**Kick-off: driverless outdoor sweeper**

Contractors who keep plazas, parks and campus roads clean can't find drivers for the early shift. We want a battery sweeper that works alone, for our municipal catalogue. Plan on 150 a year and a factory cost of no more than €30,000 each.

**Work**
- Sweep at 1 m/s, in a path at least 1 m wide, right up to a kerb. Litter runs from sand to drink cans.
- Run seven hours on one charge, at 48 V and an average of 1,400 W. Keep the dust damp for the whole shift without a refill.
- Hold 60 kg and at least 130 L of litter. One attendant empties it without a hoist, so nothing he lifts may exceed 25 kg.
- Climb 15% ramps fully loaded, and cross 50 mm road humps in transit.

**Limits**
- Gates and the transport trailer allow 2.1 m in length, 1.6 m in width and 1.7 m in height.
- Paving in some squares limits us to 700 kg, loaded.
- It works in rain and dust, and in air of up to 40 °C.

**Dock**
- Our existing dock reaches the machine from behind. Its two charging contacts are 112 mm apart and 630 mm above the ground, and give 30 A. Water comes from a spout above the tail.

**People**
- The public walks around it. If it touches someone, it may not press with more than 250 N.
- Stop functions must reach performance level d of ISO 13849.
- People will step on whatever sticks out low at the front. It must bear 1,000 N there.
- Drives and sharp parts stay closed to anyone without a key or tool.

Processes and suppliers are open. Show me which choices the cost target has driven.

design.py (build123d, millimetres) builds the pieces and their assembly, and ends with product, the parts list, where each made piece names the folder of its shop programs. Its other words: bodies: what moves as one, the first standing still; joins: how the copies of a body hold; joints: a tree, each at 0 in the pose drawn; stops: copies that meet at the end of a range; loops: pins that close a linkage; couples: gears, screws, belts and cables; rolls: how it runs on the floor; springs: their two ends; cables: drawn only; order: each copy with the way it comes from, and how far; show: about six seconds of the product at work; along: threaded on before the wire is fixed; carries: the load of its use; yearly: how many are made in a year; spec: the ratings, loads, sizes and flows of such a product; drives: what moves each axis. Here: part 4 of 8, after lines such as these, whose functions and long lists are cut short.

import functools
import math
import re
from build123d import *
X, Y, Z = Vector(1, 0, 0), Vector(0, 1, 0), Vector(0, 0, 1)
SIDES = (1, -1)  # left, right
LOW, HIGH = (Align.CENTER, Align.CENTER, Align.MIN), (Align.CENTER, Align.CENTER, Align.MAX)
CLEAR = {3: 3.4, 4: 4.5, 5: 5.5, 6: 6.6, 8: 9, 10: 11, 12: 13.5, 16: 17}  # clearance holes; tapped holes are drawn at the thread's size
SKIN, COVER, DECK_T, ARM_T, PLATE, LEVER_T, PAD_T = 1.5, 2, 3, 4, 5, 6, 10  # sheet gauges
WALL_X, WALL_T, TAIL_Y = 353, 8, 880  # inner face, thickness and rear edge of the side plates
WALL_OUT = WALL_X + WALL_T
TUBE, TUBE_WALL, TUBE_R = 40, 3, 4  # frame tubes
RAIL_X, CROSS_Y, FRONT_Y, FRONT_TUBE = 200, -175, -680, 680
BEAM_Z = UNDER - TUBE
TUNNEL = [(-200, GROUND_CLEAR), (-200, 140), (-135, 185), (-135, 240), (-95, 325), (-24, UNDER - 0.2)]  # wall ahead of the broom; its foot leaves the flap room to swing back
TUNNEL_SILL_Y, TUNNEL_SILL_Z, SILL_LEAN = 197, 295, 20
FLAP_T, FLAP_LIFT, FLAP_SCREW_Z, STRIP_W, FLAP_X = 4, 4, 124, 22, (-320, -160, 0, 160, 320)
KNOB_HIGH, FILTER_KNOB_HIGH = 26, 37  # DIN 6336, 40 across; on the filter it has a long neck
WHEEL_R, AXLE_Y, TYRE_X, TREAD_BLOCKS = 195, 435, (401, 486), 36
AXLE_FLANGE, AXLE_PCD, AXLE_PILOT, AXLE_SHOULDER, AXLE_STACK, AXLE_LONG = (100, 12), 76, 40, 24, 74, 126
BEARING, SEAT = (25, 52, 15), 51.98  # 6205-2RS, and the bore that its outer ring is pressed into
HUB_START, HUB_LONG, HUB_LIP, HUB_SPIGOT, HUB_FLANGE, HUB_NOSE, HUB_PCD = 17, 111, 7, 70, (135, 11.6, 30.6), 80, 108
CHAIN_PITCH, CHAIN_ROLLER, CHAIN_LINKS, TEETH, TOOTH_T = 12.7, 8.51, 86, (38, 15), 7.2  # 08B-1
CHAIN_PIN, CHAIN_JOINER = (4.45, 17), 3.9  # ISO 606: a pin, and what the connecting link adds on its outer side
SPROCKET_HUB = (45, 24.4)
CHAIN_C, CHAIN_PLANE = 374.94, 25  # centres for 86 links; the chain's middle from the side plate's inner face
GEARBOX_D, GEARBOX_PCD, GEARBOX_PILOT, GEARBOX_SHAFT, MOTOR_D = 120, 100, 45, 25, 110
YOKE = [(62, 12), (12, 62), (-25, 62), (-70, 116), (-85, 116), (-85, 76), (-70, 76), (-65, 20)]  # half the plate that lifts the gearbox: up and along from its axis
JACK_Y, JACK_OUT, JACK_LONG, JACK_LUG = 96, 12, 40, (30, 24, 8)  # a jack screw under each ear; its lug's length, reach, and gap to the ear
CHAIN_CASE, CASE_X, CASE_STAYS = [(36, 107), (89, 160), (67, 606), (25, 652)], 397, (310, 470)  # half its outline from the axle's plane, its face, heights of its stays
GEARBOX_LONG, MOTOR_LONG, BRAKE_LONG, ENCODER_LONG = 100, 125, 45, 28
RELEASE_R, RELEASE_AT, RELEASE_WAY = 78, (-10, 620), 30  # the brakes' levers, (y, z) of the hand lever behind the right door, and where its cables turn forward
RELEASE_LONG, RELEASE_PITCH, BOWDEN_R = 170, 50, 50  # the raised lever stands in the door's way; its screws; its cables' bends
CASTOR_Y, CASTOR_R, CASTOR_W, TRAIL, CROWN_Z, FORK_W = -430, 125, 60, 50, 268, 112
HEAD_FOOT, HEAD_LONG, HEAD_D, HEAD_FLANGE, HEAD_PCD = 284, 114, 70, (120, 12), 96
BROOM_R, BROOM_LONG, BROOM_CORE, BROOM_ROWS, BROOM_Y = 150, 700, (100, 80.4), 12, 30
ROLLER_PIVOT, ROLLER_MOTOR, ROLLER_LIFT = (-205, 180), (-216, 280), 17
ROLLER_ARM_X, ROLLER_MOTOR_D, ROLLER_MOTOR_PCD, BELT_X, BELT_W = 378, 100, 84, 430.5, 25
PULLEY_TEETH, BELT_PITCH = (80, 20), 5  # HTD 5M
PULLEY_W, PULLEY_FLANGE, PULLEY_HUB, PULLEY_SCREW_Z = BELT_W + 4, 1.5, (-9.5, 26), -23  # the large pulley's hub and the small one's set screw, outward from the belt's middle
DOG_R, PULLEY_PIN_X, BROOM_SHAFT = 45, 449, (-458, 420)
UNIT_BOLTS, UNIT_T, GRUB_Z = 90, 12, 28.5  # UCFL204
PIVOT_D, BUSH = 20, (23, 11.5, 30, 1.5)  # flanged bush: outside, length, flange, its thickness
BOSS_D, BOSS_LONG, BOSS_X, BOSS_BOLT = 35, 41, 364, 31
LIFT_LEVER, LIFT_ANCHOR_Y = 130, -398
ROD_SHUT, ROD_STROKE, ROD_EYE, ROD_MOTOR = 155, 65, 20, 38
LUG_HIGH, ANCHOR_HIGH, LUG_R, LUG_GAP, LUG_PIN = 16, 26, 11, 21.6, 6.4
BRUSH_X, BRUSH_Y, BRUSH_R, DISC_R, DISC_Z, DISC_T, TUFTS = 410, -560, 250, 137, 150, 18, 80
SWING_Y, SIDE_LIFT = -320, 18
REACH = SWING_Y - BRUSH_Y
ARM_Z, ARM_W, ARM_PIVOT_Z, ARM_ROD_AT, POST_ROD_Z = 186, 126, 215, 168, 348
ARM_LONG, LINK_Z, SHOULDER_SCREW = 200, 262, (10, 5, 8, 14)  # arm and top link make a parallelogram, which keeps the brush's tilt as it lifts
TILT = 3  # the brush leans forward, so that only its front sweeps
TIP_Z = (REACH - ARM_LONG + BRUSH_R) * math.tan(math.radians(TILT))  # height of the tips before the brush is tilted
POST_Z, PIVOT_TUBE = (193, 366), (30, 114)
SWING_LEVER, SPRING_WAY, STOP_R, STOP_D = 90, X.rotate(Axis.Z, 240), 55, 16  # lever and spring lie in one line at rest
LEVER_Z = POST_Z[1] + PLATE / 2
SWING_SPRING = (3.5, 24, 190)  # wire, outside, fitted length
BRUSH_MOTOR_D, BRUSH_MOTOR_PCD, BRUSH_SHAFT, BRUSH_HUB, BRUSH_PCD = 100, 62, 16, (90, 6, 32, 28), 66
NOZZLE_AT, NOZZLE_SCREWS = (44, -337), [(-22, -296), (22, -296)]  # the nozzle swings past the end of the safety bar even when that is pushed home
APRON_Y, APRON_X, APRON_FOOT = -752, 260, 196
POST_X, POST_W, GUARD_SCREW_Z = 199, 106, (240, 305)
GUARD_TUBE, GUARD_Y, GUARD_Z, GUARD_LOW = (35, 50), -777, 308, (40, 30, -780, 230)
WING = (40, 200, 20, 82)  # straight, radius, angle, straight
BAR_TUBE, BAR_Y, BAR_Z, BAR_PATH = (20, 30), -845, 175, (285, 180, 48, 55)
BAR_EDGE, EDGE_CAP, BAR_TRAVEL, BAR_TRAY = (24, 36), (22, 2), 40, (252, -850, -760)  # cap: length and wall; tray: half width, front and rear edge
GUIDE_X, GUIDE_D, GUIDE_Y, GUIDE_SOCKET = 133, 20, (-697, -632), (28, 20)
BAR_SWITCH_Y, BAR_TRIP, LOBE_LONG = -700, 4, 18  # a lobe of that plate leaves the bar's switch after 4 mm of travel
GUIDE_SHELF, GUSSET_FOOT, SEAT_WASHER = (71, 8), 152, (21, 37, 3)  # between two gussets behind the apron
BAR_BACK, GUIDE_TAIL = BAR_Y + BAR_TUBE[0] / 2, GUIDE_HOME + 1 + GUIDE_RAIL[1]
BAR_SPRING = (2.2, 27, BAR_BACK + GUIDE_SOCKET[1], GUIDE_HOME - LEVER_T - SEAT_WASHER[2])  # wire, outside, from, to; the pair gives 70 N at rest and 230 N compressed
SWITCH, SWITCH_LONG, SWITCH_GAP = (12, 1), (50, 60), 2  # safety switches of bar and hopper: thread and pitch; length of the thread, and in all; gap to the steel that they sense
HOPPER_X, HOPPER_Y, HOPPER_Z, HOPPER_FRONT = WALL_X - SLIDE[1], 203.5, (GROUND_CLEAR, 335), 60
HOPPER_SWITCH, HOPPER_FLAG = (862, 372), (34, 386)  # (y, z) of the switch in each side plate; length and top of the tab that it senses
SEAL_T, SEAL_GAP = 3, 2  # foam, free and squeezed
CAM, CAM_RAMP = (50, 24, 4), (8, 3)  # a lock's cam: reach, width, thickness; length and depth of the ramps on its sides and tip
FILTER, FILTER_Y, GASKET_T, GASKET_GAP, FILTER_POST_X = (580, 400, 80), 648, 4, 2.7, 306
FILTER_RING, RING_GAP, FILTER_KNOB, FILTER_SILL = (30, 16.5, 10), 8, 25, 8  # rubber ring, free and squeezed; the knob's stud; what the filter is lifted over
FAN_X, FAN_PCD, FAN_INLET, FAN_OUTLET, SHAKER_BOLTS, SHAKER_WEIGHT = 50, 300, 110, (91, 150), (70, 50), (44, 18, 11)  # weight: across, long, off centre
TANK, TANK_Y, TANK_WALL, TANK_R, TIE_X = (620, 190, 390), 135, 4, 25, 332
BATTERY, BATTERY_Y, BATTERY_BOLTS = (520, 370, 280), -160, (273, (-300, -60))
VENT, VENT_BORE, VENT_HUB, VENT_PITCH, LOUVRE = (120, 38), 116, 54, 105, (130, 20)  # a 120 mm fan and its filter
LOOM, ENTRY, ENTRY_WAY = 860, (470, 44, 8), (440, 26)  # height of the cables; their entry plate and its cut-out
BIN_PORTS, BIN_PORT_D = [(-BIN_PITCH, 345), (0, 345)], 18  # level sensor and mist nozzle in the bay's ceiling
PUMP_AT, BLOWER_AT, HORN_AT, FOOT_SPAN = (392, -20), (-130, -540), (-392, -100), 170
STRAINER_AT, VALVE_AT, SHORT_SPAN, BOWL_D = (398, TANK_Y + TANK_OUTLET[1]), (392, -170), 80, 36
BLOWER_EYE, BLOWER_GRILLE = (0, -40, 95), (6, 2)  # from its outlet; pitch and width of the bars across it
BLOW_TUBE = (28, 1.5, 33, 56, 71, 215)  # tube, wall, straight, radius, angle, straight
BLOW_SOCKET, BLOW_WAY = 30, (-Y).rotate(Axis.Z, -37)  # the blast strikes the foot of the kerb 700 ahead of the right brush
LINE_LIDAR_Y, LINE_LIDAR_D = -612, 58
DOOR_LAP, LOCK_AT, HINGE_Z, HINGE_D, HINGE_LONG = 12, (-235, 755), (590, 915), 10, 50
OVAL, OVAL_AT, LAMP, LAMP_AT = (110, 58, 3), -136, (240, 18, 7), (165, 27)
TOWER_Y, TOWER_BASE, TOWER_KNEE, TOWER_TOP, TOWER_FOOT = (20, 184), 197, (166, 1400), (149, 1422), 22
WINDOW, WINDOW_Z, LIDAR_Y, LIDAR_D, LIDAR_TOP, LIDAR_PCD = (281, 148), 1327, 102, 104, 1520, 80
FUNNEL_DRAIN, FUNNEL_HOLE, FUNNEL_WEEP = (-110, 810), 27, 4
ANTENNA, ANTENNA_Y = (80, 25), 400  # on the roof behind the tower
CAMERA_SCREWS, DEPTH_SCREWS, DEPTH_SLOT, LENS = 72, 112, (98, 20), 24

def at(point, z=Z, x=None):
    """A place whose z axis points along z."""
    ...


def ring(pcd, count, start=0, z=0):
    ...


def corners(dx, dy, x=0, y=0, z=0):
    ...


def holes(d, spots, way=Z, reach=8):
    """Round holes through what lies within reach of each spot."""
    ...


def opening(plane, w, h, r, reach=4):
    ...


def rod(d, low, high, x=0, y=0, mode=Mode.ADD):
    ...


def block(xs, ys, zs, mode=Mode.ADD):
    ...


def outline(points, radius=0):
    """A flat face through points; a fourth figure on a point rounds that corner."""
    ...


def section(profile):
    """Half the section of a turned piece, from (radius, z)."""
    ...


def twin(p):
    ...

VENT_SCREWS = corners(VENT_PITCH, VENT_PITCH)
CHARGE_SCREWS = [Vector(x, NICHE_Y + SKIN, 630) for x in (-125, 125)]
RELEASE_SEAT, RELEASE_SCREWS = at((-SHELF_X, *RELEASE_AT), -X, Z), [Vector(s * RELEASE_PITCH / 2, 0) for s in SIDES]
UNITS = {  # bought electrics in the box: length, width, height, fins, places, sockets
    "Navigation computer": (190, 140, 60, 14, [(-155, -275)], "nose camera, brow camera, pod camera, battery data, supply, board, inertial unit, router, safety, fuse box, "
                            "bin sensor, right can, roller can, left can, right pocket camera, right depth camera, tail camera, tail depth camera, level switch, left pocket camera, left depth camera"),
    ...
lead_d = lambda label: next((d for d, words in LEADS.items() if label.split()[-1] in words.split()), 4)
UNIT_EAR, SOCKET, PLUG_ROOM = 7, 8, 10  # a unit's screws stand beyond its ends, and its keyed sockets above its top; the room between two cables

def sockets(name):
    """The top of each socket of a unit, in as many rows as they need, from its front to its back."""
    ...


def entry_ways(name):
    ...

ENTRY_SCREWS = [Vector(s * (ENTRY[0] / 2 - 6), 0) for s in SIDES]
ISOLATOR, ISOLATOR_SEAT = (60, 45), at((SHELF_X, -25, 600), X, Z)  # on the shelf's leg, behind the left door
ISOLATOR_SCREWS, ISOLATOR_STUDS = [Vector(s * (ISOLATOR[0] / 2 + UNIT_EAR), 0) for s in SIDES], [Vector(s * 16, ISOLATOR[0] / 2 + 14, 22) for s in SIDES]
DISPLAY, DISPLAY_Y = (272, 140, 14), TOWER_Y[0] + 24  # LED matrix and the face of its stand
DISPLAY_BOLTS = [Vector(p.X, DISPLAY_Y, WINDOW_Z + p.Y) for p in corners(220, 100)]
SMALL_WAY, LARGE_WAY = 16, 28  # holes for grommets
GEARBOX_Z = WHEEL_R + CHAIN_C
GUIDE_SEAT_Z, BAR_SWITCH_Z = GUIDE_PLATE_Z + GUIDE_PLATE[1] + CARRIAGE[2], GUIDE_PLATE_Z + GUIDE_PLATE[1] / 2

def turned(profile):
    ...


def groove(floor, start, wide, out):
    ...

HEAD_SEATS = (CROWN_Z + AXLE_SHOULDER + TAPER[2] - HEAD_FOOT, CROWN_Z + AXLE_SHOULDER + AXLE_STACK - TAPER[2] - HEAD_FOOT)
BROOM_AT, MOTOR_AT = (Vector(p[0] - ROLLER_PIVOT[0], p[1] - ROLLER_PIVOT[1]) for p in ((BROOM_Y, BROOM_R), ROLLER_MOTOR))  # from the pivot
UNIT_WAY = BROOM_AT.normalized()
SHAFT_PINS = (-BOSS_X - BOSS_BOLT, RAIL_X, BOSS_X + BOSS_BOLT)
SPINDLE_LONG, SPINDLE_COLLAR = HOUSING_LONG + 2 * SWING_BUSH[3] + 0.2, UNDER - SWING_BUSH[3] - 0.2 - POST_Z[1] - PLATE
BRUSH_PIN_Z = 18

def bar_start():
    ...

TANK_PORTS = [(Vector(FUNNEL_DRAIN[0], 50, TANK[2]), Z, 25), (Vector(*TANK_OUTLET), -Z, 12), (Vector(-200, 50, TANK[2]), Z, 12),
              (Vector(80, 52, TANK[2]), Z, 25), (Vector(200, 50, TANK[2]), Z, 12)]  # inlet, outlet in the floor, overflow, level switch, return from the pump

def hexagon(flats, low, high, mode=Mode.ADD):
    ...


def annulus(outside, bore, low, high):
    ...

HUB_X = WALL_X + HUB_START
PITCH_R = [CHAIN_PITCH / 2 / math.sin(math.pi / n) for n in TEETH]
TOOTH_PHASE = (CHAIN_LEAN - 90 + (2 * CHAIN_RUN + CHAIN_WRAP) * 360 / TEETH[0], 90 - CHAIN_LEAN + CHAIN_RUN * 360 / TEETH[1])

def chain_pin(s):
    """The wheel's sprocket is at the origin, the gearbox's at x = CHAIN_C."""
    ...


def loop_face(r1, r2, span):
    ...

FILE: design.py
def make_chain():
    # The link plates are drawn as two bands
    plates = loop_face(*(r + 5.9 for r in PITCH_R), CHAIN_C) - loop_face(*(r - 5.9 for r in PITCH_R), CHAIN_C)
    (d, long), joiner = CHAIN_PIN, [chain_pin(s) for s in (14, 15)]
    with BuildPart() as chain:
        for z in (-7.2, 3.9):
            extrude(plates.moved(Pos(0, 0, z)), amount=3.3, dir=Z)
        with Locations(*[chain_pin(s) for s in range(CHAIN_LINKS)]):
            Cylinder(CHAIN_ROLLER / 2, 7.8)
            Cylinder(d / 2, long)
        with Locations(*joiner):  # the connecting link and its clip
            Cylinder(d / 2, long / 2 + CHAIN_JOINER, align=LOW)
        with BuildSketch(Plane.XY.offset(long / 2 + 1)):
            SlotCenterPoint(tuple((joiner[0] + joiner[1]) / 2)[:2], tuple(joiner[0])[:2], 2 * d)
        extrude(amount=1)
    return chain.part


def sprocket_teeth(k):
    r, half = PITCH_R[k], CHAIN_ROLLER / 2 + 0.15
    gap = Face(Wire([Edge.make_three_point_arc((r - 1, half - 0.1), (r - half, 0), (r - 1, 0.1 - half)), *Wire.make_polygon([(r - 1, 0.1 - half), (r + 5, -6.6), (r + 5, 6.6), (r - 1, half - 0.1)], close=False).edges()]))
    with BuildSketch() as teeth:
        Circle(r + 3)
        with PolarLocations(0, TEETH[k], TOOTH_PHASE[k]):
            add(gap, mode=Mode.SUBTRACT)
    return teeth.sketch


def make_wheel_sprocket():
    with BuildPart() as sprocket:
        extrude(sprocket_teeth(0), amount=TOOTH_T / 2, both=True)
        holes(HUB_SPIGOT, [(0, 0)])
        holes(CLEAR[8], ring(HUB_PCD, 4, 45))
    return sprocket.part


def make_drive_sprocket():
    with BuildPart() as sprocket:
        extrude(sprocket_teeth(1), amount=TOOTH_T / 2, both=True)
        rod(SPROCKET_HUB[0], 0, SPROCKET_HUB[1])
        holes(GEARBOX_SHAFT, [(0, 0)], reach=30)
        block((0, 15.8), (-4, 4), (-5, 30), Mode.SUBTRACT)  # keyway, DIN 6885
        holes(6, [(20, 0, 14)], X, 5)  # set screw over the key
    return sprocket.part


def make_gearbox():
    """The mounting face is z = 0, the shaft points to +z."""
    with BuildPart() as gearbox:
        rod(GEARBOX_D, -GEARBOX_LONG, 0)
        rod(GEARBOX_PILOT, 0, 4)
        for z in (-24, -74):
            groove(GEARBOX_D - 3, z, 2, GEARBOX_D + 2)
        rod(GEARBOX_SHAFT + 0.1, -40, 4, mode=Mode.SUBTRACT)
        holes(8, ring(GEARBOX_PCD, 4), reach=16)
    return gearbox.part


def make_gearbox_shaft():
    with BuildPart() as shaft:
        rod(GEARBOX_SHAFT, -39.9, CHAIN_PLANE + 25)
        chamfer(shaft.edges().group_by(Axis.Z)[-1], 1)
        block((0, 15.5), (-4, 4), (CHAIN_PLANE - 7, CHAIN_PLANE + 23))  # key 8 x 7
    return shaft.part


def finned_motor(d, top, long, fins=16):
    rod(d - 10, top - long, top)
    for z in (top - 12, top - long):
        rod(d, z, z + 12)
    with Locations((0, 0, top - long / 2)):
        with PolarLocations(d / 2 - 4, fins, 180 / fins):
            Box(7, 4, long - 24)


def make_traction_motor():
    with BuildPart() as motor:
        finned_motor(MOTOR_D, -GEARBOX_LONG, MOTOR_LONG)
        block((40, 68), (-22, 22), (-GEARBOX_LONG - 90, -GEARBOX_LONG - 40))  # socket for the motor's plug
    return motor.part


def make_brake():
    top = -GEARBOX_LONG - MOTOR_LONG
    with BuildPart() as brake:
        rod(87, top - BRAKE_LONG, top)
        groove(80, top - 14, 3, 90)
        block((40, RELEASE_R + 7), (-4, 4), (top - 32, top - 24))  # release lever, and the abutment of its Bowden cable
        block((40, RELEASE_R + 7), (-7, 7), (top - BRAKE_LONG, top - BRAKE_LONG + 3))
        holes(5.2, [(RELEASE_R, 0, top - BRAKE_LONG)], reach=4)
    return brake.part


RELEASE_PIVOT, RELEASE_CABLES, RELEASE_PLUG = Vector(0, 15, 16), [Vector(-s * 14, 30, 19) for s in SIDES], Vector(32, 19, 12)


def make_release_base():
    """Lies on z = 0, with the two cables behind its pivot."""
    with BuildPart() as base:
        block((-32, 32), (-30, 30), (0, 3))
        for s in SIDES:
            block((s * 10.2, s * 18), (-10, 30), (0, 28))
        block((18, 32), (8, 30), (0, 22))  # the switch
        with Locations(at(RELEASE_PIVOT, X)):
            Cylinder(3, 36)
        holes(CLEAR[5], RELEASE_SCREWS, reach=3.5)
    return base.part


def make_release_lever():
    with BuildPart() as lever:
        with Locations(at(RELEASE_PIVOT, X)):
            Cylinder(10, 20)
        block((-10, 10), (RELEASE_PIVOT.Y - RELEASE_LONG, RELEASE_PIVOT.Y), (RELEASE_PIVOT.Z, RELEASE_PIVOT.Z + 10))
        holes(6.1, [RELEASE_PIVOT], X, 12)
    return lever.part


def make_encoder():
    top = -GEARBOX_LONG - MOTOR_LONG - BRAKE_LONG
    with BuildPart() as encoder:
        rod(58, top - ENCODER_LONG, top)
        fillet(encoder.edges().group_by(Axis.Z)[0], 4)
        block((25, 38), (-7, 7), (top - 21, top - 7))
    return encoder.part


def make_castor_wheel():
    half = CASTOR_W / 2
    side = [(23.5, half), (34, half), (36, 5), (90, 5), (94, half - 2), (CASTOR_R - 8, half), (CASTOR_R - 2, half - 6), (CASTOR_R, half - 14)]
    return turned(side + [(r, -z) for r, z in reversed(side)])


def make_castor_bearings():
    side = [(8.1, FORK_W / 2), (14, FORK_W / 2), (14, CASTOR_W / 2 + 2.1), (26, CASTOR_W / 2 + 2.1), (26, CASTOR_W / 2 + 0.1), (23.45, CASTOR_W / 2 + 0.1), (23.45, CASTOR_W / 2 - 14), (14, CASTOR_W / 2 - 14)]
    return turned(side + [(r, -z) for r, z in reversed(side)])


def make_broom_core():
    with BuildPart() as core:
        add(annulus(*BROOM_CORE, -BROOM_LONG / 2, BROOM_LONG / 2))
        with Locations(*[(x, 0, z * BROOM_LONG / 2) for x in (-DOG_R, DOG_R) for z in SIDES]):
            Box(16, 8.2, 36, mode=Mode.SUBTRACT)
    return core.part


def make_broom_bristles():
    # Each group of tufts is drawn as one wedge
    root, tip, groups = BROOM_CORE[0] / 2, BROOM_R - 0.8, 7
    step = (BROOM_LONG - 4) / groups
    with BuildPart() as bristles:
        for k in range(groups):
            with BuildSketch(Plane.XY.offset((k - groups / 2) * step + 1)):
                with PolarLocations(0, BROOM_ROWS, 15 + 6 * abs(k - groups // 2)):
                    Polygon((root, -4), (tip, -11), (tip, 11), (root, 4), align=None)
            extrude(amount=step - 2)
    return bristles.part


def make_unit_housing():
    with BuildPart() as housing:
        with BuildSketch():
            Polygon((-49, -10.6), (-12, -27.5), (12, -27.5), (49, -10.6), (49, 10.6), (12, 27.5), (-12, 27.5), (-49, 10.6), align=None)
            Circle(30)
            with GridLocations(UNIT_BOLTS, 0, 2, 1):
                Circle(11.5)
        extrude(amount=UNIT_T)
        rod(56, 0, 25.5)
        holes(47, [(0, 0, 15)], reach=8.5)
        holes(42, [(0, 0)], reach=30)
        holes(12, [(s * UNIT_BOLTS / 2, 0) for s in SIDES], reach=14)
    return housing.part


def make_unit_cap():
    """Covers the shaft's end and the set screw on the idler side; its bore is 3 % under the housing's boss."""
    return turned([(0, 39), (27.2, 39), (27.2, 17), (28.5, 16), (30, 16), (30, 39), (28, 41), (0, 41)])


def make_unit_outer():
    return annulus(47, 28.3, 6.5, 23.5)


def make_unit_inner():
    with BuildPart() as inner:
        revolve(section([(PIVOT_D / 2, 2.3), (16, 2.3), (16, 6.45), (14.1, 6.45), (14.1, 23.55), (16, 23.55), (16, 33.3), (PIVOT_D / 2, 33.3)]), axis=Axis.Z)
        holes(6, [(13, 0, GRUB_Z)], X, 5)
    return inner.part


PULLEY_R = [n * BELT_PITCH / 2 / math.pi - 0.57 for n in PULLEY_TEETH]
BELT_SPAN = (BROOM_AT - MOTOR_AT).length


def pulley_teeth(k):
    with BuildSketch() as teeth:
        Circle(PULLEY_R[k])
        with PolarLocations(PULLEY_R[k], PULLEY_TEETH[k]):
            Polygon((-2, -0.9), (0.2, -1.6), (0.2, 1.6), (-2, 0.9), align=None, mode=Mode.SUBTRACT)
    extrude(teeth.sketch, amount=PULLEY_W / 2, both=True)


def make_roller_pulley():
    """Its rim reaches over the bearing's inner ring, and its hub ends short of it."""
    with BuildPart() as pulley:
        pulley_teeth(0)
        rod(106, 3, PULLEY_W / 2, mode=Mode.SUBTRACT)
        rod(106, -PULLEY_W / 2, -3, mode=Mode.SUBTRACT)
        rod(40, *PULLEY_HUB)
        holes(PIVOT_D, [(0, 0)], reach=30)
        holes(6, [(0, 0, PULLEY_PIN_X - BELT_X)], X, 22)
    return pulley.part


def make_motor_pulley():
    with BuildPart() as pulley:
        pulley_teeth(1)
        for z in (-PULLEY_W / 2 - PULLEY_FLANGE, PULLEY_W / 2):
            rod(38, z, z + PULLEY_FLANGE)
        rod(28, PULLEY_SCREW_Z - 6, -PULLEY_W / 2)
        holes(14, [(0, 0)], reach=30)
        block((0, 9.3), (-2.5, 2.5), (-30, 30), Mode.SUBTRACT)
        holes(4, [(12, 0, PULLEY_SCREW_Z)], X, 3)
    return pulley.part


def make_belt():
    with BuildPart() as belt:
        extrude(loop_face(*(r + 1.7 for r in PULLEY_R), BELT_SPAN) - loop_face(*PULLEY_R, BELT_SPAN), amount=BELT_W / 2, both=True)
    return belt.part


def make_roller_motor():
    with BuildPart() as motor:
        finned_motor(ROLLER_MOTOR_D, 0, 170)
        rod(40, 0, 3)
        rod(14.1, -40, 3, mode=Mode.SUBTRACT)
        holes(6, ring(ROLLER_MOTOR_PCD, 4, 45), reach=12)
    return motor.part


def make_roller_motor_shaft():
    with BuildPart() as shaft:
        rod(14, -39.9, BELT_X - ROLLER_ARM_X + PULLEY_W / 2 + PULLEY_FLANGE)
        block((0, 9), (-2.5, 2.5), (25, 65))
    return shaft.part


def make_rod_housing():
    """The rear pin is the origin and lies along x; the rod points to +z and the motor lies at +x."""
    with BuildPart() as housing:
        with BuildSketch(Plane.XY.offset(14)):
            with Locations((ROD_MOTOR / 2, 0)):
                SlotCenterToCenter(ROD_MOTOR, ROD_MOTOR + 6)
        extrude(amount=30)
        block((-ROD_EYE / 2, ROD_EYE / 2), (-ROD_EYE / 2, ROD_EYE / 2), (0, 15))
        with Locations(at((0, 0, 0), X)):
            Cylinder(ROD_EYE / 2, ROD_EYE)
        rod(33, 44, ROD_SHUT - 31)
        rod(36, ROD_SHUT - 31, ROD_SHUT - 17)
        rod(ROD_MOTOR - 4, 44, 102, x=ROD_MOTOR)
        rod(ROD_EYE + 0.2, 44, ROD_SHUT, mode=Mode.SUBTRACT)
        holes(LUG_PIN, [(0, 0, 0)], X, 12)
    return housing.part


def make_rod_ram():
    """Its eye is the origin."""
    with BuildPart() as ram:
        rod(ROD_EYE, 45 - ROD_SHUT, ROD_EYE / 2)
        chamfer(ram.edges().group_by(Axis.Z)[-1], 2)
        holes(LUG_PIN, [(0, 0, 0)], X, 12)
    return ram.part


def make_brush_motor():
    """Stands on z = 0 with its shaft down."""
    r = BRUSH_MOTOR_D / 2
    with BuildPart() as motor:
        revolve(section([(BRUSH_SHAFT / 2 + 0.05, -3), (18, -3), (18, 0), (40, 0), (40, 24), (r, 26), (r, 54), (r - 4, 58), (40, 58), (40, 66), (37, 69), (31, 69), (31, 77), (28, 80), (20, 80), (20, 87), (16, 90), (0, 90),
                         (0, 30), (BRUSH_SHAFT / 2 + 0.05, 30)]), axis=Axis.Z)
        holes(6, ring(BRUSH_MOTOR_PCD, 4, 45), reach=12)
    return motor.part


def make_brush_shaft():
    with BuildPart() as shaft:
        rod(BRUSH_SHAFT, DISC_Z - ARM_Z - ARM_T, 29.9)
        chamfer(shaft.edges().group_by(Axis.Z)[0], 0.8)
        holes(5, [(0, 0, DISC_Z + BRUSH_PIN_Z - ARM_Z - ARM_T)], X, 10)
    return shaft.part


def make_brush_disc():
    with BuildPart() as disc:
        rod(2 * DISC_R, DISC_Z - DISC_T, DISC_Z)
        fillet(disc.edges().group_by(Axis.Z)[-1], 9)
        rod(200, DISC_Z - DISC_T, DISC_Z - 8, mode=Mode.SUBTRACT)
        groove(190, DISC_Z - 2, 2, 198)
        holes(CLEAR[6], ring(BRUSH_PCD, 3, 30, DISC_Z), reach=10)
    return disc.part


def tufts(rows):
    """Tufts that fan out from the disc to the floor: root radius, tip radius, width at the tip, and turn in tuft pitches."""
    end = lambda r, w, z: Wire.make_polygon([(r, -w / 2, z), (r, w / 2, z), (r - w, w / 2, z), (r - w, -w / 2, z)])
    tuft = lambda root, tip, wide: Solid.make_loft([end(root, 0.5 * wide, DISC_Z - DISC_T), end(tip, wide, TIP_Z)], ruled=True)
    return Part([copy for *sizes, turn in rows for copy in PolarLocations(0, TUFTS, turn * 360 / TUFTS) * tuft(*sizes)])


def make_straw_bristles():
    return tufts([(DISC_R - 4, BRUSH_R, 9, 0), (DISC_R - 13, BRUSH_R - 20, 12, 0.5)])


def make_brown_bristles():
    return tufts([(DISC_R - 5, BRUSH_R - 3, 9, 0.5), (DISC_R - 22, BRUSH_R - 40, 12, 0)])


def make_nozzle():
    """A swivel mist nozzle; its foot stands on z = 0 and the tip leans to +x."""
    with BuildPart() as nozzle:
        rod(18, 0, 20)
        with Locations(at((14, 0, 12), Y)):
            Cylinder(7, 30)
            with Locations((0, 0, 20), (0, 0, -20)):
                Cylinder(9, 12)
        with Locations(at((14, 0, 12), (0.62, 0, -0.78))):
            Cylinder(7, 20, align=LOW)
            Cylinder(5, 42, align=LOW)
            Cylinder(7, 36, align=HIGH)
            Cylinder(1.5, 100, mode=Mode.SUBTRACT)
        rod(5, 0, 8, mode=Mode.SUBTRACT)
    return nozzle.part


def make_contact_edge():
    path, end = bar_start()
    with BuildPart() as edge:
        with BuildSketch(end):
            with Locations((-BAR_TUBE[0] / 2 - BAR_EDGE[0] / 2, 0)):
                RectangleRounded(*BAR_EDGE, 9)
                Circle(7, mode=Mode.SUBTRACT)
        sweep(path=path)
        with BuildSketch(end.offset(EDGE_CAP[1])):  # a cap closes each end
            with Locations((-(BAR_TUBE[0] + BAR_EDGE[0] + EDGE_CAP[1]) / 2, 0)):
                RectangleRounded(BAR_EDGE[0] + EDGE_CAP[1], BAR_EDGE[1] + 2 * EDGE_CAP[1], 8)
        mirror(extrude(amount=-EDGE_CAP[0]), about=Plane.YZ)
    return edge.part


def make_bar_spring():
    return annulus(BAR_SPRING[1], BAR_SPRING[1] - 2 * BAR_SPRING[0], 0, BAR_SPRING[3] - BAR_SPRING[2])


def make_swing_spring():
    return annulus(SWING_SPRING[1], SWING_SPRING[1] - 2 * SWING_SPRING[0], 0, SWING_SPRING[2])


def make_shoulder_screw(d, long, thread, thread_long):
    """The shoulder's end is z = 0."""
    r, head, top = thread / 2, 0.8 * d, long + 0.7 * d
    with BuildPart() as screw:
        revolve(section([(0, -thread_long), (r - 0.6, -thread_long), (r, 0.6 - thread_long), (r, 0), (d / 2, 0), (d / 2, long), (head, long), (head, top - 0.6), (head - 0.6, top), (0, top)]), axis=Axis.Z)
        hexagon(d / 2, top - 0.4 * d, top, Mode.SUBTRACT)
    return screw.part


def star_knob(high, stud, collar=0):
    with BuildPart() as knob:
        with BuildSketch(Plane.XY.offset(high)):
            Circle(20)
            with PolarLocations(23, 7):
                Circle(6, mode=Mode.SUBTRACT)
        extrude(amount=-13)
        chamfer(knob.edges().group_by(Axis.Z)[-1], 1.5)
        if collar:
            rod(collar, 0, 6)
        rod(18, 0, high)
        rod(8, -stud, 0)
    return knob.part


def make_star_knob():
    return star_knob(KNOB_HIGH, 16)


def make_filter_knob():
    return star_knob(FILTER_KNOB_HIGH, FILTER_KNOB, FILTER_RING[0])


THUMB_SCREWS = {5: (10, 20, 4, 11.5)}  # DIN 464: length, head, its thickness, height


@functools.cache
def make_thumb_screw(d):  # its knurl isn't drawn
    long, head, t, high = THUMB_SCREWS[d]
    return turned([(0, -long), (d / 2 - 0.4, -long), (d / 2, 0.4 - long), (d / 2, 0), (d, 0), (d, high - t), (head / 2, high - t), (head / 2, high - 0.5), (head / 2 - 0.5, high), (0, high)])


CLIP_AT = -BOSS_D - 2.6


def make_lock_pin():
    """A clevis pin; the underside of its head is z = 0."""
    with BuildPart() as lock:
        revolve(section([(0, -45), (2, -45), (3, -44), (3, 0), (5, 0), (5, 2), (0, 2)]), axis=Axis.Z)
        holes(2, [(0, 0, CLIP_AT)], X)
    return lock.part


def make_lock_clip():
    with BuildPart() as clip:
        with BuildLine() as wire:
            FilletPolyline((16, 0), (-18, 0), (-18, 8), (-11, 8), (-5.2, 2), (0, 4.6), (5.2, 2), (9, 5), radius=2)
        with BuildSketch(Plane.YZ.offset(16)):
            Circle(0.8)
        sweep(path=wire.line)
    return clip.part


def make_hinge_pin_half():
    with BuildPart() as half:
        rod(HINGE_D, -HINGE_LONG / 2, 0)
        fillet(half.edges().group_by(Axis.Z)[0], 3.5)
        rod(6, 0, 18)
    return half.part


def make_hinge_socket_half():
    with BuildPart() as half:
        rod(HINGE_D, 0, HINGE_LONG / 2)
        fillet(half.edges().group_by(Axis.Z)[-1], 3.5)
        rod(6.15, 0, 19, mode=Mode.SUBTRACT)
    return half.part


def make_lock_barrel():
    with BuildPart() as barrel:
        rod(19, -16, 0)
        block((-10, 10), (-8, 8), (-16, 0), Mode.INTERSECT)
        rod(23, 0, 3.5)
        chamfer(barrel.edges().group_by(Axis.Z)[-1], 1)
        rod(13.1, -16, 4, mode=Mode.SUBTRACT)
    return barrel.part


def make_lock_plug():
    with BuildPart() as plug:
        rod(13, -16.2, 3.5)
        block((-1.1, 1.1), (-4, 4), (-8, 3.5), Mode.SUBTRACT)
    return plug.part


def make_lock_cam():
    """Cranked forward, so that its tip bears behind the frame. Ramps on its sides and tip draw the door onto its seal."""
    (reach, wide, t), (run, rise), grip = CAM, CAM_RAMP, COVER + SEAL_GAP + SKIN
    side = [(-8, -16.2), (16, -16.2), (24, -grip), (reach - run, -grip), (reach, -grip - rise), (reach, -grip - t), (26, -grip - t), (18, -16.2 - t), (-8, -16.2 - t)]
    with BuildPart() as cam:
        extrude(outline([(x, 0, z) for x, z in side]), amount=wide / 2, both=True)
        for s in SIDES:
            extrude(outline([(20, s * (wide / 2 - run), -grip), (20, s * wide / 2, -grip), (20, s * wide / 2, -grip - rise)]), amount=reach, dir=X, mode=Mode.SUBTRACT)
        hexagon(8, -23.5, -16.2 - t)
    return cam.part


def make_lock_nut():
    with BuildPart() as nut:
        hexagon(22, -COVER - 3, -COVER)
        rod(19, -10, 0, mode=Mode.SUBTRACT)
    return nut.part


def make_lamp():
    with BuildPart() as lamp:
        with BuildSketch(Plane.XY.offset(-SKIN)):
            SlotOverall(*LAMP[:2])
        extrude(amount=SKIN + LAMP[2])
        fillet(lamp.edges().group_by(Axis.Z)[-1], 5)
        block((-LAMP[0] / 2 - 5, LAMP[0] / 2 + 5), (-LAMP[1] / 2 - 5, LAMP[1] / 2 + 5), (-SKIN - 6, -SKIN))
    return lamp.part


def make_camera():
    """z = 0 is the panel's outer face."""
    with BuildPart() as camera:
        block((-CAMERA_SCREWS / 2 - 5, CAMERA_SCREWS / 2 + 5), (-15, 15), (-SKIN - 8, -SKIN))
        block((-19, 19), (-15, 15), (-SKIN - 30, -SKIN))
        rod(LENS, -SKIN, 1)
        rod(12, 0, 1, mode=Mode.SUBTRACT)
        holes(3, [(s * CAMERA_SCREWS / 2, 0, -SKIN) for s in SIDES], reach=7)
    return camera.part


def make_barrel_camera():
    return turned([(0, -26), (LENS / 2 - 1, -26), (LENS / 2, -25), (LENS / 2, 0), (15, 0), (15, 1.5), (13, 2.5), (7, 2.5), (6, 1.2), (0, 1.8)])


def make_depth_camera():
    with BuildPart() as camera:
        block((-DEPTH_SCREWS / 2 - 5, DEPTH_SCREWS / 2 + 5), (-12, 12), (-SKIN - 22, -SKIN))
        with BuildSketch(Plane.XY.offset(-SKIN)):
            RectangleRounded(*DEPTH_SLOT, 8.6)
        extrude(amount=SKIN + 0.5)
        holes(10, [(x, 0, 0.5) for x in (-34, 0, 34)], reach=0.6)
        holes(3, [(s * DEPTH_SCREWS / 2, 0, -SKIN) for s in SIDES], reach=7)
    return camera.part


LIDAR_HIGH, LIDAR_PLATES, LIDAR_POSTS = LIDAR_TOP - TOWER_TOP[1], (3, 11), (103, 6)  # the gap between the foot's two plates; circle and size of the posts in it


def make_lidar_foot():
    low, high = LIDAR_PLATES
    with BuildPart() as foot:
        revolve(section([(10, 0), (56, 0), (56, low), (46, low), (46, high), (55, high), (55, 15), (10, 15)]), axis=Axis.Z)
        holes(5, ring(LIDAR_PCD, 4, 45), reach=11)
    return foot.part


def make_lidar_post():
    with BuildPart() as post:
        hexagon(LIDAR_POSTS[1], *LIDAR_PLATES)
    return post.part


def make_lidar_base():
    return turned([(0, 15), (LIDAR_D / 2, 15), (LIDAR_D / 2, 40), (0, 40)])


def make_lidar_window():
    return turned([(0, 40), (LIDAR_D / 2 - 1, 40), (LIDAR_D / 2 - 1, LIDAR_HIGH - 9), (0, LIDAR_HIGH - 9)])


def make_lidar_cap():
    return turned([(0, LIDAR_HIGH - 9), (LIDAR_D / 2, LIDAR_HIGH - 9), (LIDAR_D / 2, LIDAR_HIGH - 3), (LIDAR_D / 2 - 3, LIDAR_HIGH), (0, LIDAR_HIGH)])


def make_line_lidar():
    """Stands on z = 0 and looks to -y; an angle at its back bolts down or to a wall."""
    with BuildPart() as lidar:
        block((-30, 30), (-30, 30), (0, 22))
        rod(LINE_LIDAR_D, 22, 50)
        fillet(lidar.edges().group_by(Axis.Z)[-1], 4)
        block((-50, 50), (22, 42), (0, 3))
        block((-50, 50), (39, 42), (0, 18))
        block((-30, 30), (22, 42), (0, 22))
        holes(CLEAR[4], [(s * 42, 32, 0) for s in SIDES], reach=3.5)
        holes(CLEAR[5], [(s * 42, 42, 10) for s in SIDES], Y, 3.5)
    return lidar.part


def make_antenna():
    """Its puck lies under z = 0, and its stud goes through the roof."""
    r, high = ANTENNA[0] / 2, ANTENNA[1]
    with BuildPart() as antenna:
        revolve(section([(0, -high), (r - 4, -high), (r, 0), (BIN_PORT_D / 2, 0), (BIN_PORT_D / 2, 16), (0, 16)]), axis=Axis.Z)
        fillet(antenna.edges().group_by(Axis.Z)[0], 10)
    return antenna.part


def make_vent_fan():
    """Blows toward -z, through the struts and finger guard that lie on z = 0; its corners are solid."""
    side, deep = VENT
    with BuildPart() as frame:
        with BuildSketch():
            RectangleRounded(side, side, 6)
            Circle(VENT_BORE / 2, mode=Mode.SUBTRACT)
        extrude(amount=deep)
        with BuildSketch():
            for r in (52, 46, 40, 34):
                Circle(r)
                Circle(r - 2, mode=Mode.SUBTRACT)
            Circle(VENT_HUB / 2 + 1)
            Rectangle(side - 2, 4)
            Rectangle(4, side - 2)
        extrude(amount=3)
        rod(8, 0, 25)
        holes(4.3, VENT_SCREWS, reach=deep)
    return frame.part

def make_vent_rotor():  # its blades are drawn flat
    low, high = 3.1, VENT[1] - 1
    with BuildPart() as rotor:
        with Locations((0, 0, (low + high) / 2 + 1)):
            with PolarLocations(VENT_BORE / 3, 5):
                Box(VENT_BORE / 3, 44, 1.5, rotation=(-35, 0, 0))
        rod(VENT_BORE - 3, low, high, mode=Mode.INTERSECT)
        rod(VENT_HUB, low, high)
        rod(8.1, low, 25.1, mode=Mode.SUBTRACT)
    return rotor.part


def make_vent_filter():  # its mat isn't drawn
    """Lies on z = 0; its slats shed rain toward -y."""
    side, deep = LOUVRE
    with BuildPart() as louvre:
        with BuildSketch():
            RectangleRounded(side, side, 8)
        extrude(amount=deep)
        chamfer(louvre.edges().group_by(Axis.Z)[-1], 3)
        rod(VENT_BORE, 0, deep - 6, mode=Mode.SUBTRACT)
        with Locations((0, 0, deep - 3)):
            with GridLocations(0, 9, 1, 11):
                Box(VENT_PITCH - 9, 5, 13, rotation=(40, 0, 0), mode=Mode.SUBTRACT)
        holes(4, VENT_SCREWS)
    return louvre.part


def make_display():
    with BuildPart() as display:
        block((-DISPLAY[0] / 2, DISPLAY[0] / 2), (-DISPLAY[1] / 2, DISPLAY[1] / 2), (0, DISPLAY[2]))
        holes(4, [(p.X, p.Z - WINDOW_Z) for p in DISPLAY_BOLTS], reach=8)
    return display.part


def make_stop_body():
    with BuildPart() as body:
        rod(29.5, 0, 11)
        rod(22, -13, 0)
        rod(20, -47, -13)
    return body.part


def make_stop_head():
    return turned([(0, 11), (9, 11), (9, 20), (19, 20), (20, 24), (19, 33), (12, 38), (0, 39)])


def make_stop_nut():
    return annulus(29, 22, -SKIN - 6, -SKIN)


def make_reset_button():
    with BuildPart() as button:
        add(make_stop_body())
        groove(22.5, 9, 2, 24)
    return button.part


def make_funnel_tail():
    """Its flange lies on z = 0, under a slotted cap that keeps leaves out."""
    d, wall, bore = FUNNEL_HOLE - 0.4, 2 * SKIN, 20
    with BuildPart() as tail:
        revolve(section([(bore / 2, -wall - 25), (12.5, -wall - 25), (12.5, -wall - 3), (d / 2, -wall - 2), (d / 2, 0), (d / 2 + 4, 0), (d / 2 + 4, 18), (0, 18), (0, 16), (d / 2 + 2, 16), (d / 2 + 2, 1), (bore / 2, 1)]), axis=Axis.Z)
        with Locations((0, 0, 1)):
            with PolarLocations(d / 2 + 3, 24):
                Box(4, 1.5, 14, align=LOW, mode=Mode.SUBTRACT)
    return tail.part


def make_tank_tail(d):
    return turned([(d / 2 - 2.5, -TANK_WALL - 3), (d / 2 - 0.5, -TANK_WALL - 3), (d / 2, -TANK_WALL - 2), (d / 2, 0), (d / 2 + 4, 0), (d / 2 + 4, 3), (d / 2, 3), (d / 2 - 0.5, 22), (d / 2 - 2.5, 22)])


ELBOW = (21.5, 35)  # drop under the tank, and the length of its tail


def make_tank_elbow():
    """Its flange lies on z = 0, its spigot ends flush with the tank's floor, and its tail points to +x."""
    d, (drop, long) = TANK_PORTS[1][2], ELBOW
    with BuildPart() as elbow:
        rod(d, -TANK_WALL, drop + d / 2 + 1)
        rod(d + 8, 0, 3)
        with Locations(at((0, 0, drop), X)):
            Cylinder(d / 2 - 0.1, long, align=LOW)
            Cylinder(d / 2 - 2.5, long, align=LOW, mode=Mode.SUBTRACT)
        rod(d - 4, -TANK_WALL, drop + 4, mode=Mode.SUBTRACT)
    return elbow.part


def make_strainer():
    """Stands on z = 0, with bowl and drain cock under the deck; in from -x, out at the top."""
    with BuildPart() as strainer:
        block((-20, 20), (-SHORT_SPAN / 2 - 8, SHORT_SPAN / 2 + 8), (0, 4))
        revolve(section([(0, -66), (6, -66), (6, -46), (BOWL_D / 2, -38), (BOWL_D / 2, 0), (22, 0), (22, 36), (6, 40), (6, 58), (0, 58)]), axis=Axis.Z)
        with Locations(at((0, 0, TUBE + SKIN - ELBOW[0]), -X)):
            Cylinder(6, 42, align=LOW)
        block((0, 14), (-3, 3), (-62, -50))
        holes(CLEAR[5], [(0, s * SHORT_SPAN / 2) for s in SIDES], reach=4.5)
    return strainer.part


VALVE_PORTS = (22, -22)  # in, out


def make_valve():
    with BuildPart() as valve:
        block((-16, 16), (-SHORT_SPAN / 2 - 8, SHORT_SPAN / 2 + 8), (0, 4))
        block((-14, 14), (-30, 30), (0, 26))
        rod(26, 26, 62)
        for y in VALVE_PORTS:
            rod(12, 26, 42, y=y)
        holes(CLEAR[5], [(0, s * SHORT_SPAN / 2) for s in SIDES], reach=4.5)
    return valve.part


@functools.cache
def make_grommet(d, wall):
    """For a hole of diameter d in a wall below z = 0."""
    r, bore = d / 2, d / 2 - 2.5
    return turned([(bore, -wall - 2.5), (r - 0.5, -wall - 2.5), (r + 0.8, -wall - 0.5), (r + 0.8, -wall), (r, -wall), (r, 0), (r + 3, 0), (r + 3, 1), (r + 2, 2), (bore, 2)])


GLAND_WAYS = {"lidar": -5, "display": 5}


def make_roof_gland():
    """Plugs the roof's hole, and seals round each of two cables."""
    r = LARGE_WAY / 2
    with BuildPart() as gland:
        revolve(section([(0, -SKIN - 4), (r - 0.5, -SKIN - 4), (r + 0.8, -SKIN - 0.5), (r + 0.8, -SKIN), (r, -SKIN), (r, 0), (r + 3, 0), (r + 3, 2), (r - 2, 6), (0, 6)]), axis=Axis.Z)
        for label, x in GLAND_WAYS.items():
            holes(lead_d(label) + 0.1, [(x, 0)])
    return gland.part


def make_entry(name):
    """Lies on z = 0, with a sealing insert for each cable."""
    with BuildPart() as plate:
        with BuildSketch():
            RectangleRounded(*ENTRY[:2], 6)
        extrude(amount=ENTRY[2])
        holes(CLEAR[4], ENTRY_SCREWS, reach=ENTRY[2])
        for label, x in entry_ways(name).items():
            holes(lead_d(label) + 0.1, [(x, 0)], reach=ENTRY[2])
    return plate.part


def make_battery():
    (l, w, h), (x, ys) = BATTERY, BATTERY_BOLTS
    with BuildPart() as battery:
        with BuildSketch():
            RectangleRounded(l, w, 8)
        extrude(amount=h)
        block((-x - 11, x + 11), (-w / 2 + 20, w / 2 - 20), (0, 4))
        block((-l / 2 + 20, l / 2 - 20), (-w / 2 + 20, w / 2 - 20), (h - 3, h), Mode.SUBTRACT)
        for spot, d in ((150, 26), (210, 26), (60, 18)):  # minus, plus and the data socket
            with Locations(at((spot, -w / 2, h - 60), -Y)):
                Cylinder(d / 2, 18, align=LOW)
        holes(CLEAR[8], [(s * x, y - BATTERY_Y) for s in SIDES for y in ys])
    return battery.part


@functools.cache
def unit_case(l, w, h):
    with BuildSketch() as plan:
        RectangleRounded(l, w, 3)
    extrude(plan.sketch, amount=h)
    block((-l / 2 - UNIT_EAR - 6, l / 2 + UNIT_EAR + 6), (-10, 10), (0, 2))
    holes(CLEAR[4], [(s * (l / 2 + UNIT_EAR), 0) for s in SIDES], reach=3)


def make_unit(name):
    """A boxed unit of the shelf, with two feet, its fins and its sockets."""
    l, w, h, fins, *_ = UNITS[name]
    with BuildPart() as unit:
        unit_case(l, w, h)
        if fins:
            with Locations((0, 0, h)):
                with GridLocations((l - 4) / fins, 0, fins, 1):
                    Box((l - 4) / fins - 3, w - 40, 20, mode=Mode.SUBTRACT)
        for label, spot in sockets(name).items():
            with Locations(spot):
                Box(lead_d(label) + 5, lead_d(label) + 5, SOCKET, align=HIGH)
    return unit.part


def make_isolator():
    """Its studs stand on one side, clear of the handle."""
    side, high = ISOLATOR
    with BuildPart() as isolator:
        unit_case(side, side, high)
        rod(34, high, high + 10)
        block((-24, 24), (-5, 5), (high + 10, high + 24))
        with Locations(*[at(p, Y) for p in ISOLATOR_STUDS]):
            Cylinder(9, 16, align=HIGH)
    return isolator.part


def make_filter():
    l, w, h = FILTER
    with BuildPart() as panel:
        block((-l / 2, l / 2), (-w / 2, w / 2), (0, h))
        for z, start in ((8, 0), (h - 8, 1)):  # pleats
            with Locations(*[(18 * k - 270 + 9 * start, 0, z + (24 if z < 10 else -24)) for k in range(31 - start)]):
                Box(7, w - 36, 64, mode=Mode.SUBTRACT)
        block((-60, 60), (w / 2 - 3, w / 2), (h, h + 36))  # pull tab
        opening(Plane(origin=(0, w / 2, h + 16), x_dir=X, z_dir=Y), 90, 24, 10)
    return panel.part


def make_shaker():
    with BuildPart() as shaker:
        block((-44, 44), (-32, 32), (0, 5))
        block((-20, 20), (-32, 32), (0, 20))
        with Locations(at((0, 0, 42), Y)):
            Cylinder(26, 96)
        holes(8.1, [(0, -48, 42)], Y, 20)
        holes(CLEAR[5], corners(*SHAKER_BOLTS), reach=5.5)
    return shaker.part


def make_shaker_weight():
    with BuildPart() as weight:
        rod(8, -19.9, SHAKER_WEIGHT[1] + 4)
        rod(SHAKER_WEIGHT[0], 3, SHAKER_WEIGHT[1] + 3, x=SHAKER_WEIGHT[2])
    return weight.part


def make_fan_housing():
    """A scroll that draws in from below and blows toward +y."""
    with BuildPart() as fan:
        for r, low, high, mode in ((0, 0, 76, Mode.ADD), (3, 3, 73, Mode.SUBTRACT)):
            rod(260 - 2 * r, low, high, x=6, mode=mode)
            block((FAN_OUTLET[0] - 45 + r, FAN_OUTLET[0] + 45 - r), (0, FAN_OUTLET[1] + r), (low, high), mode)
        with Locations((FAN_OUTLET[0], FAN_OUTLET[1] - 4, 38)):  # finger guard of the outlet
            with GridLocations(10, 0, 8, 1):
                Box(4, 8, 72)
        with PolarLocations(FAN_PCD / 2 - 8, 4):
            Box(40, 22, 3, align=LOW)
        rod(FAN_INLET, 0, 3, mode=Mode.SUBTRACT)
        with GridLocations(10, 0, 11, 1):  # and of the inlet
            Box(3, FAN_INLET + 6, 3, align=LOW)
        holes(CLEAR[6], ring(FAN_PCD, 4, 0), reach=3.5)
        holes(12.1, [(0, 0, 76)])
    return fan.part


def make_fan_motor():
    with BuildPart() as motor:
        finned_motor(90, 166, 90, 12)
        rod(12.1, 76, 110, mode=Mode.SUBTRACT)
    return motor.part


def make_impeller(d=210, low=8, high=68, top=109.9, shaft=12):
    with BuildPart() as impeller:
        rod(d, high - 2, high)
        rod(shaft, high - 20, top)
        with Locations((0, 0, low)):
            with PolarLocations(0.37 * d, 10):
                Box(0.24 * d, 2, high - low, rotation=(0, 0, 25), align=LOW)
    return impeller.part


def make_blower():
    """Its outlet is the origin and points down; the impeller's axis lies along x."""
    with BuildPart() as blower:
        block((-22, 22), (-135, 55), (0, 3))
        rod(40, 0, 70)
        with Locations(at(BLOWER_EYE, X)):
            Cylinder(68, 44)
            with Locations((0, 0, 34)):
                Cylinder(30, 24)
            Cylinder(65, 38, mode=Mode.SUBTRACT)
            with Locations((0, 0, -21)):
                Cylinder(28, 6, mode=Mode.SUBTRACT)
            with Locations((0, 0, -21)):  # the intake's finger guard
                with GridLocations(BLOWER_GRILLE[0], 0, 9, 1):
                    Box(BLOWER_GRILLE[1], 60, 2)
            Cylinder(4.05, 40, align=LOW, mode=Mode.SUBTRACT)
        rod(BLOW_TUBE[0] - 2 * BLOW_TUBE[1], 0, 68, mode=Mode.SUBTRACT)
        rod(BLOW_TUBE[0] + 0.4, 0, BLOW_SOCKET + 0.5, mode=Mode.SUBTRACT)
        holes(CLEAR[5], [(0, BLOWER_EYE[1] + s * FOOT_SPAN / 2) for s in SIDES], reach=3.5)
    return blower.part


def make_blower_impeller():
    return make_impeller(112, -16, 16, 39.9, 8)


PUMP_PORTS = [(0, -52), (0, -32), (18, -42), (-20, -42), (-42, -42)]  # left brush, right brush, valve of the bin nozzle, inlet, return


def make_pump():
    with BuildPart() as pump:
        block((-26, 26), (-95, 95), (0, 4))
        block((-20, 20), (-50, 50), (0, 20))
        with Locations(at((0, 22, 42), Y)):
            Cylinder(27, 84)
        block((-30, 30), (-64, -20), (12, 72))  # head
        block((-52, -30), (-53, -31), (36, 72))  # relief valve
        for x, y in PUMP_PORTS:
            rod(12, 72, 88, x, y)
        holes(CLEAR[5], [(0, s * FOOT_SPAN / 2) for s in SIDES], reach=4.5)
    return pump.part


def make_bin_sensor():
    """Its collar lies under z = 0, and it looks down."""
    return turned([(0, -6), (11, -6), (12, -5), (12, 0), (BIN_PORT_D / 2, 0), (BIN_PORT_D / 2, 48), (6, 50), (6, 60), (0, 60)])


def make_bin_nozzle():
    return turned([(0.5, -12), (4, -12), (7, -5), (12, -5), (12, 0), (BIN_PORT_D / 2, 0), (BIN_PORT_D / 2, 16), (6, 18), (6, 34), (2, 34), (2, -9)])


def make_bulkhead_nut():
    with BuildPart() as nut:
        hexagon(24, SKIN, SKIN + 4)
        rod(BIN_PORT_D, 0, 10, mode=Mode.SUBTRACT)
    return nut.part


def make_level_switch():
    """Its flange lies on z = 0, and the float hangs in the tank."""
    r, wall = TANK_PORTS[3][2] / 2, -TANK_WALL
    return turned([(0, -40), (10, -40), (10, -18), (4, -18), (4, wall - 3), (r - 0.5, wall - 3), (r + 0.8, wall - 0.5), (r + 0.8, wall), (r, wall), (r, 0), (r + 3, 0), (r + 3, 3), (5, 3), (5, 9), (0, 9)])


def make_horn():
    with BuildPart() as horn:
        block((-10, 10), (-95, 95), (0, 3))
        revolve(section([(0, 0), (22, 0), (22, 18), (40, 24), (40, 32), (14, 36), (0, 36)]), axis=Axis.Z)
        holes(CLEAR[5], [(0, s * FOOT_SPAN / 2) for s in SIDES])
    return horn.part


def make_charge_block():
    """Lies on z = 0; the plates face +z."""
    with BuildPart() as insulator:
        block((-138, 138), (-30, 30), (0, 6))
        block((-112, 112), (-30, 30), (0, 36))
        holes(CLEAR[5], [(p.X, 0) for p in CHARGE_SCREWS])
    return insulator.part


def make_charge_plates():
    with BuildPart() as plates:
        with BuildSketch(Plane.XY.offset(36)):
            with GridLocations(112, 0, 2, 1):
                RectangleRounded(90, 48, 5)
        extrude(amount=4)
    return plates.part


# ---------------------------------------------------------------- where each copy stands; left copies come first
def facing(points, way=Z, by=0):
    return [at(Vector(*p) + way * by, way) for p in points]


def within(frames, places):
    return [f * p for f in frames for p in places]


def up(*heights):
    return [Pos(0, 0, z) for z in heights]


def seats(planes, spots, by=0):
    return [place for plane in planes for place in facing([plane.from_local_coords(p) for p in spots], plane.z_dir, by)]


def clinched(points, out):
    """Clinch nuts behind a skin whose outer face has these points."""
    return facing(points, -out, SKIN)


def both(x, y, z, way=X, x_dir=Z):
    """A place on each side, its z axis mirrored."""
    return [at((s * x, y, z), Vector(s * way.X, way.Y, way.Z), x_dir) for s in SIDES]


def half_turn(y=0):
    return [Location(), Pos(0, 2 * y, 0) * Rot(0, 0, 180)]


OVER = Rot(0, 180, 0)
WHEELS = both(0, AXLE_Y, WHEEL_R)
HUBS, CHAINS, GEARBOXES = within(WHEELS, up(HUB_X)), within(WHEELS, up(WALL_X + CHAIN_PLANE)), both(WALL_X, AXLE_Y, GEARBOX_Z)
AXLES = within(WHEELS, up(WALL_X)) + [Pos(0, CASTOR_Y, CROWN_Z)]
JACKS = within(GEARBOXES, [at((YOKE[4][0], s * JACK_Y, WALL_T + JACK_OUT), -X, -Y) for s in SIDES])  # where each jack screw meets its ear
HUB_BEARINGS = within(HUBS, up(HUB_LIP, HUB_LIP + AXLE_STACK - BEARING[2]))
HEAD, CASTOR_AXLE = Pos(0, CASTOR_Y, HEAD_FOOT), at((0, CASTOR_Y + TRAIL, CASTOR_R), X)
TAPERS = [HEAD * Pos(0, 0, HEAD_SEATS[0]) * OVER, HEAD * Pos(0, 0, HEAD_SEATS[1])]
FORK_OUT = FORK_W / 2 + LEVER_T

PIVOT, BROOM = (at((0, *p), X, Y) for p in (ROLLER_PIVOT, (BROOM_Y, BROOM_R)))
BOSSES, LEVER_BOSS = both(BOSS_X, *ROLLER_PIVOT, X, Y), PIVOT * Pos(0, 0, RAIL_X - BOSS_LONG / 2)
ROLLER_HUBS = both(BROOM_LONG / 2, BROOM_Y, BROOM_R, X, Y)
LOCK_PIN = at((SHAFT_PINS[2], ROLLER_PIVOT[0] - BOSS_D / 2, ROLLER_PIVOT[1]), -Y, Z)
UNIT_SEATS = both(ROLLER_ARM_X + LEVER_T, BROOM_Y, BROOM_R, X, Vector(0, UNIT_WAY.X, UNIT_WAY.Y))
ROLLER_DRIVE, BIG_PULLEY, SMALL_PULLEY = (at((-x, *p), -X, Y) for x, p in ((ROLLER_ARM_X, ROLLER_MOTOR), (BELT_X, (BROOM_Y, BROOM_R)), (BELT_X, ROLLER_MOTOR)))
SKIRTS = [at((s * (WALL_OUT + COVER), BROOM_Y, FLAP_SCREW_Z), X * s, Y * s) for s in SIDES]
FLAPS = [at((0, y, FLAP_SCREW_Z), -Y, X) for y in (TUNNEL[0][0], TUNNEL_SILL_Y)]

SWINGS = [Pos(s * BRUSH_X, SWING_Y, 0) for s in SIDES]
WRIST = Vector(0, -ARM_LONG, ARM_PIVOT_Z)
CARRIERS = within(SWINGS, [Pos(WRIST) * Rot(TILT, 0, 0) * Pos(-WRIST)])
BRUSHES = within(CARRIERS, [Pos(0, -REACH, 0)])
WEB_Z, SPINDLE_Z = ARM_Z + ARM_T, POST_Z[1] + PLATE + SPINDLE_COLLAR
ARM_PIVOTS = both(BRUSH_X, SWING_Y, ARM_PIVOT_Z)
CARRIER_PIVOTS, LINK_ENDS = both(BRUSH_X, SWING_Y - ARM_LONG, ARM_PIVOT_Z), [both(BRUSH_X, y, LINK_Z) for y in (SWING_Y, SWING_Y - ARM_LONG)]
SHOULDERS = [p for k in (0, 1) for p in (CARRIER_PIVOTS[k], CARRIER_PIVOTS[k] * OVER, LINK_ENDS[1][k], LINK_ENDS[0][k])]
ROD_ENDS = [(Vector(s * BRUSH_X, SWING_Y - TUBE / 2 - LUG_HIGH, POST_ROD_Z), Vector(s * BRUSH_X, SWING_Y - ARM_ROD_AT, WEB_Z + LUG_HIGH)) for s in SIDES]
ROD_ENDS.append((Vector(RAIL_X, LIFT_ANCHOR_Y, BEAM_Z - PAD_T - ANCHOR_HIGH), Vector(RAIL_X, ROLLER_PIVOT[0], ROLLER_PIVOT[1] + LIFT_LEVER)))
ROD_WAYS = [(b - a).normalized() for a, b in ROD_ENDS]
ROD_PINS = [at(p, X * (math.copysign(1, p.X))) for ends in ROD_ENDS for p in ends]
LUG_X = LUG_GAP / 2 + ARM_T / 2
lug_pair = lambda pin, way, high: [at(pin - way * high + X * (s * LUG_X), X, way.cross(X)) for s in SIDES]
SPRING_WAYS = [SPRING_WAY, twin(SPRING_WAY)]
SPRING_ENDS = [[swing.position + Z * LEVER_Z + way * (SWING_LEVER + along) for along in (0, SWING_SPRING[2])] for swing, way in zip(SWINGS, SPRING_WAYS)]
NOZZLES = [carrier * at((s * NOZZLE_AT[0], NOZZLE_AT[1], WEB_Z + DECK_T), Z, Vector(s * 4, -3)) for s, carrier in zip(SIDES, CARRIERS)]

POSTS = [Pos(s * POST_X, 0, 0) for s in SIDES]
WINGS = [Pos(POST_X + POST_W / 2, GUARD_Y, GUARD_Z), Pos(-POST_X - POST_W / 2, GUARD_Y, GUARD_Z) * OVER]
WING_WAY = X.rotate(Axis.Z, WING[2])
GUARD_BOLTS = [(s * POST_X, APRON_Y, z) for s in SIDES for z in GUARD_SCREW_Z]
GUIDES = both(GUIDE_X, BAR_BACK, BAR_Z, Y)
GUIDE_SEATS = [Pos(s * GUIDE_X, 0, GUIDE_SEAT_Z) for s in SIDES]
CASE_SEATS = [at((s * WALL_OUT, AXLE_Y, z), X * s) for s in SIDES for z in CASE_STAYS]
SWITCHES = [*both(HOPPER_X + SWITCH_GAP, *HOPPER_SWITCH), at((GUIDE_X - GUIDE_SHELF[0] / 2, BAR_SWITCH_Y, BAR_SWITCH_Z), -X)]

HOPPER_BACK = TAIL_Y + SEAL_GAP
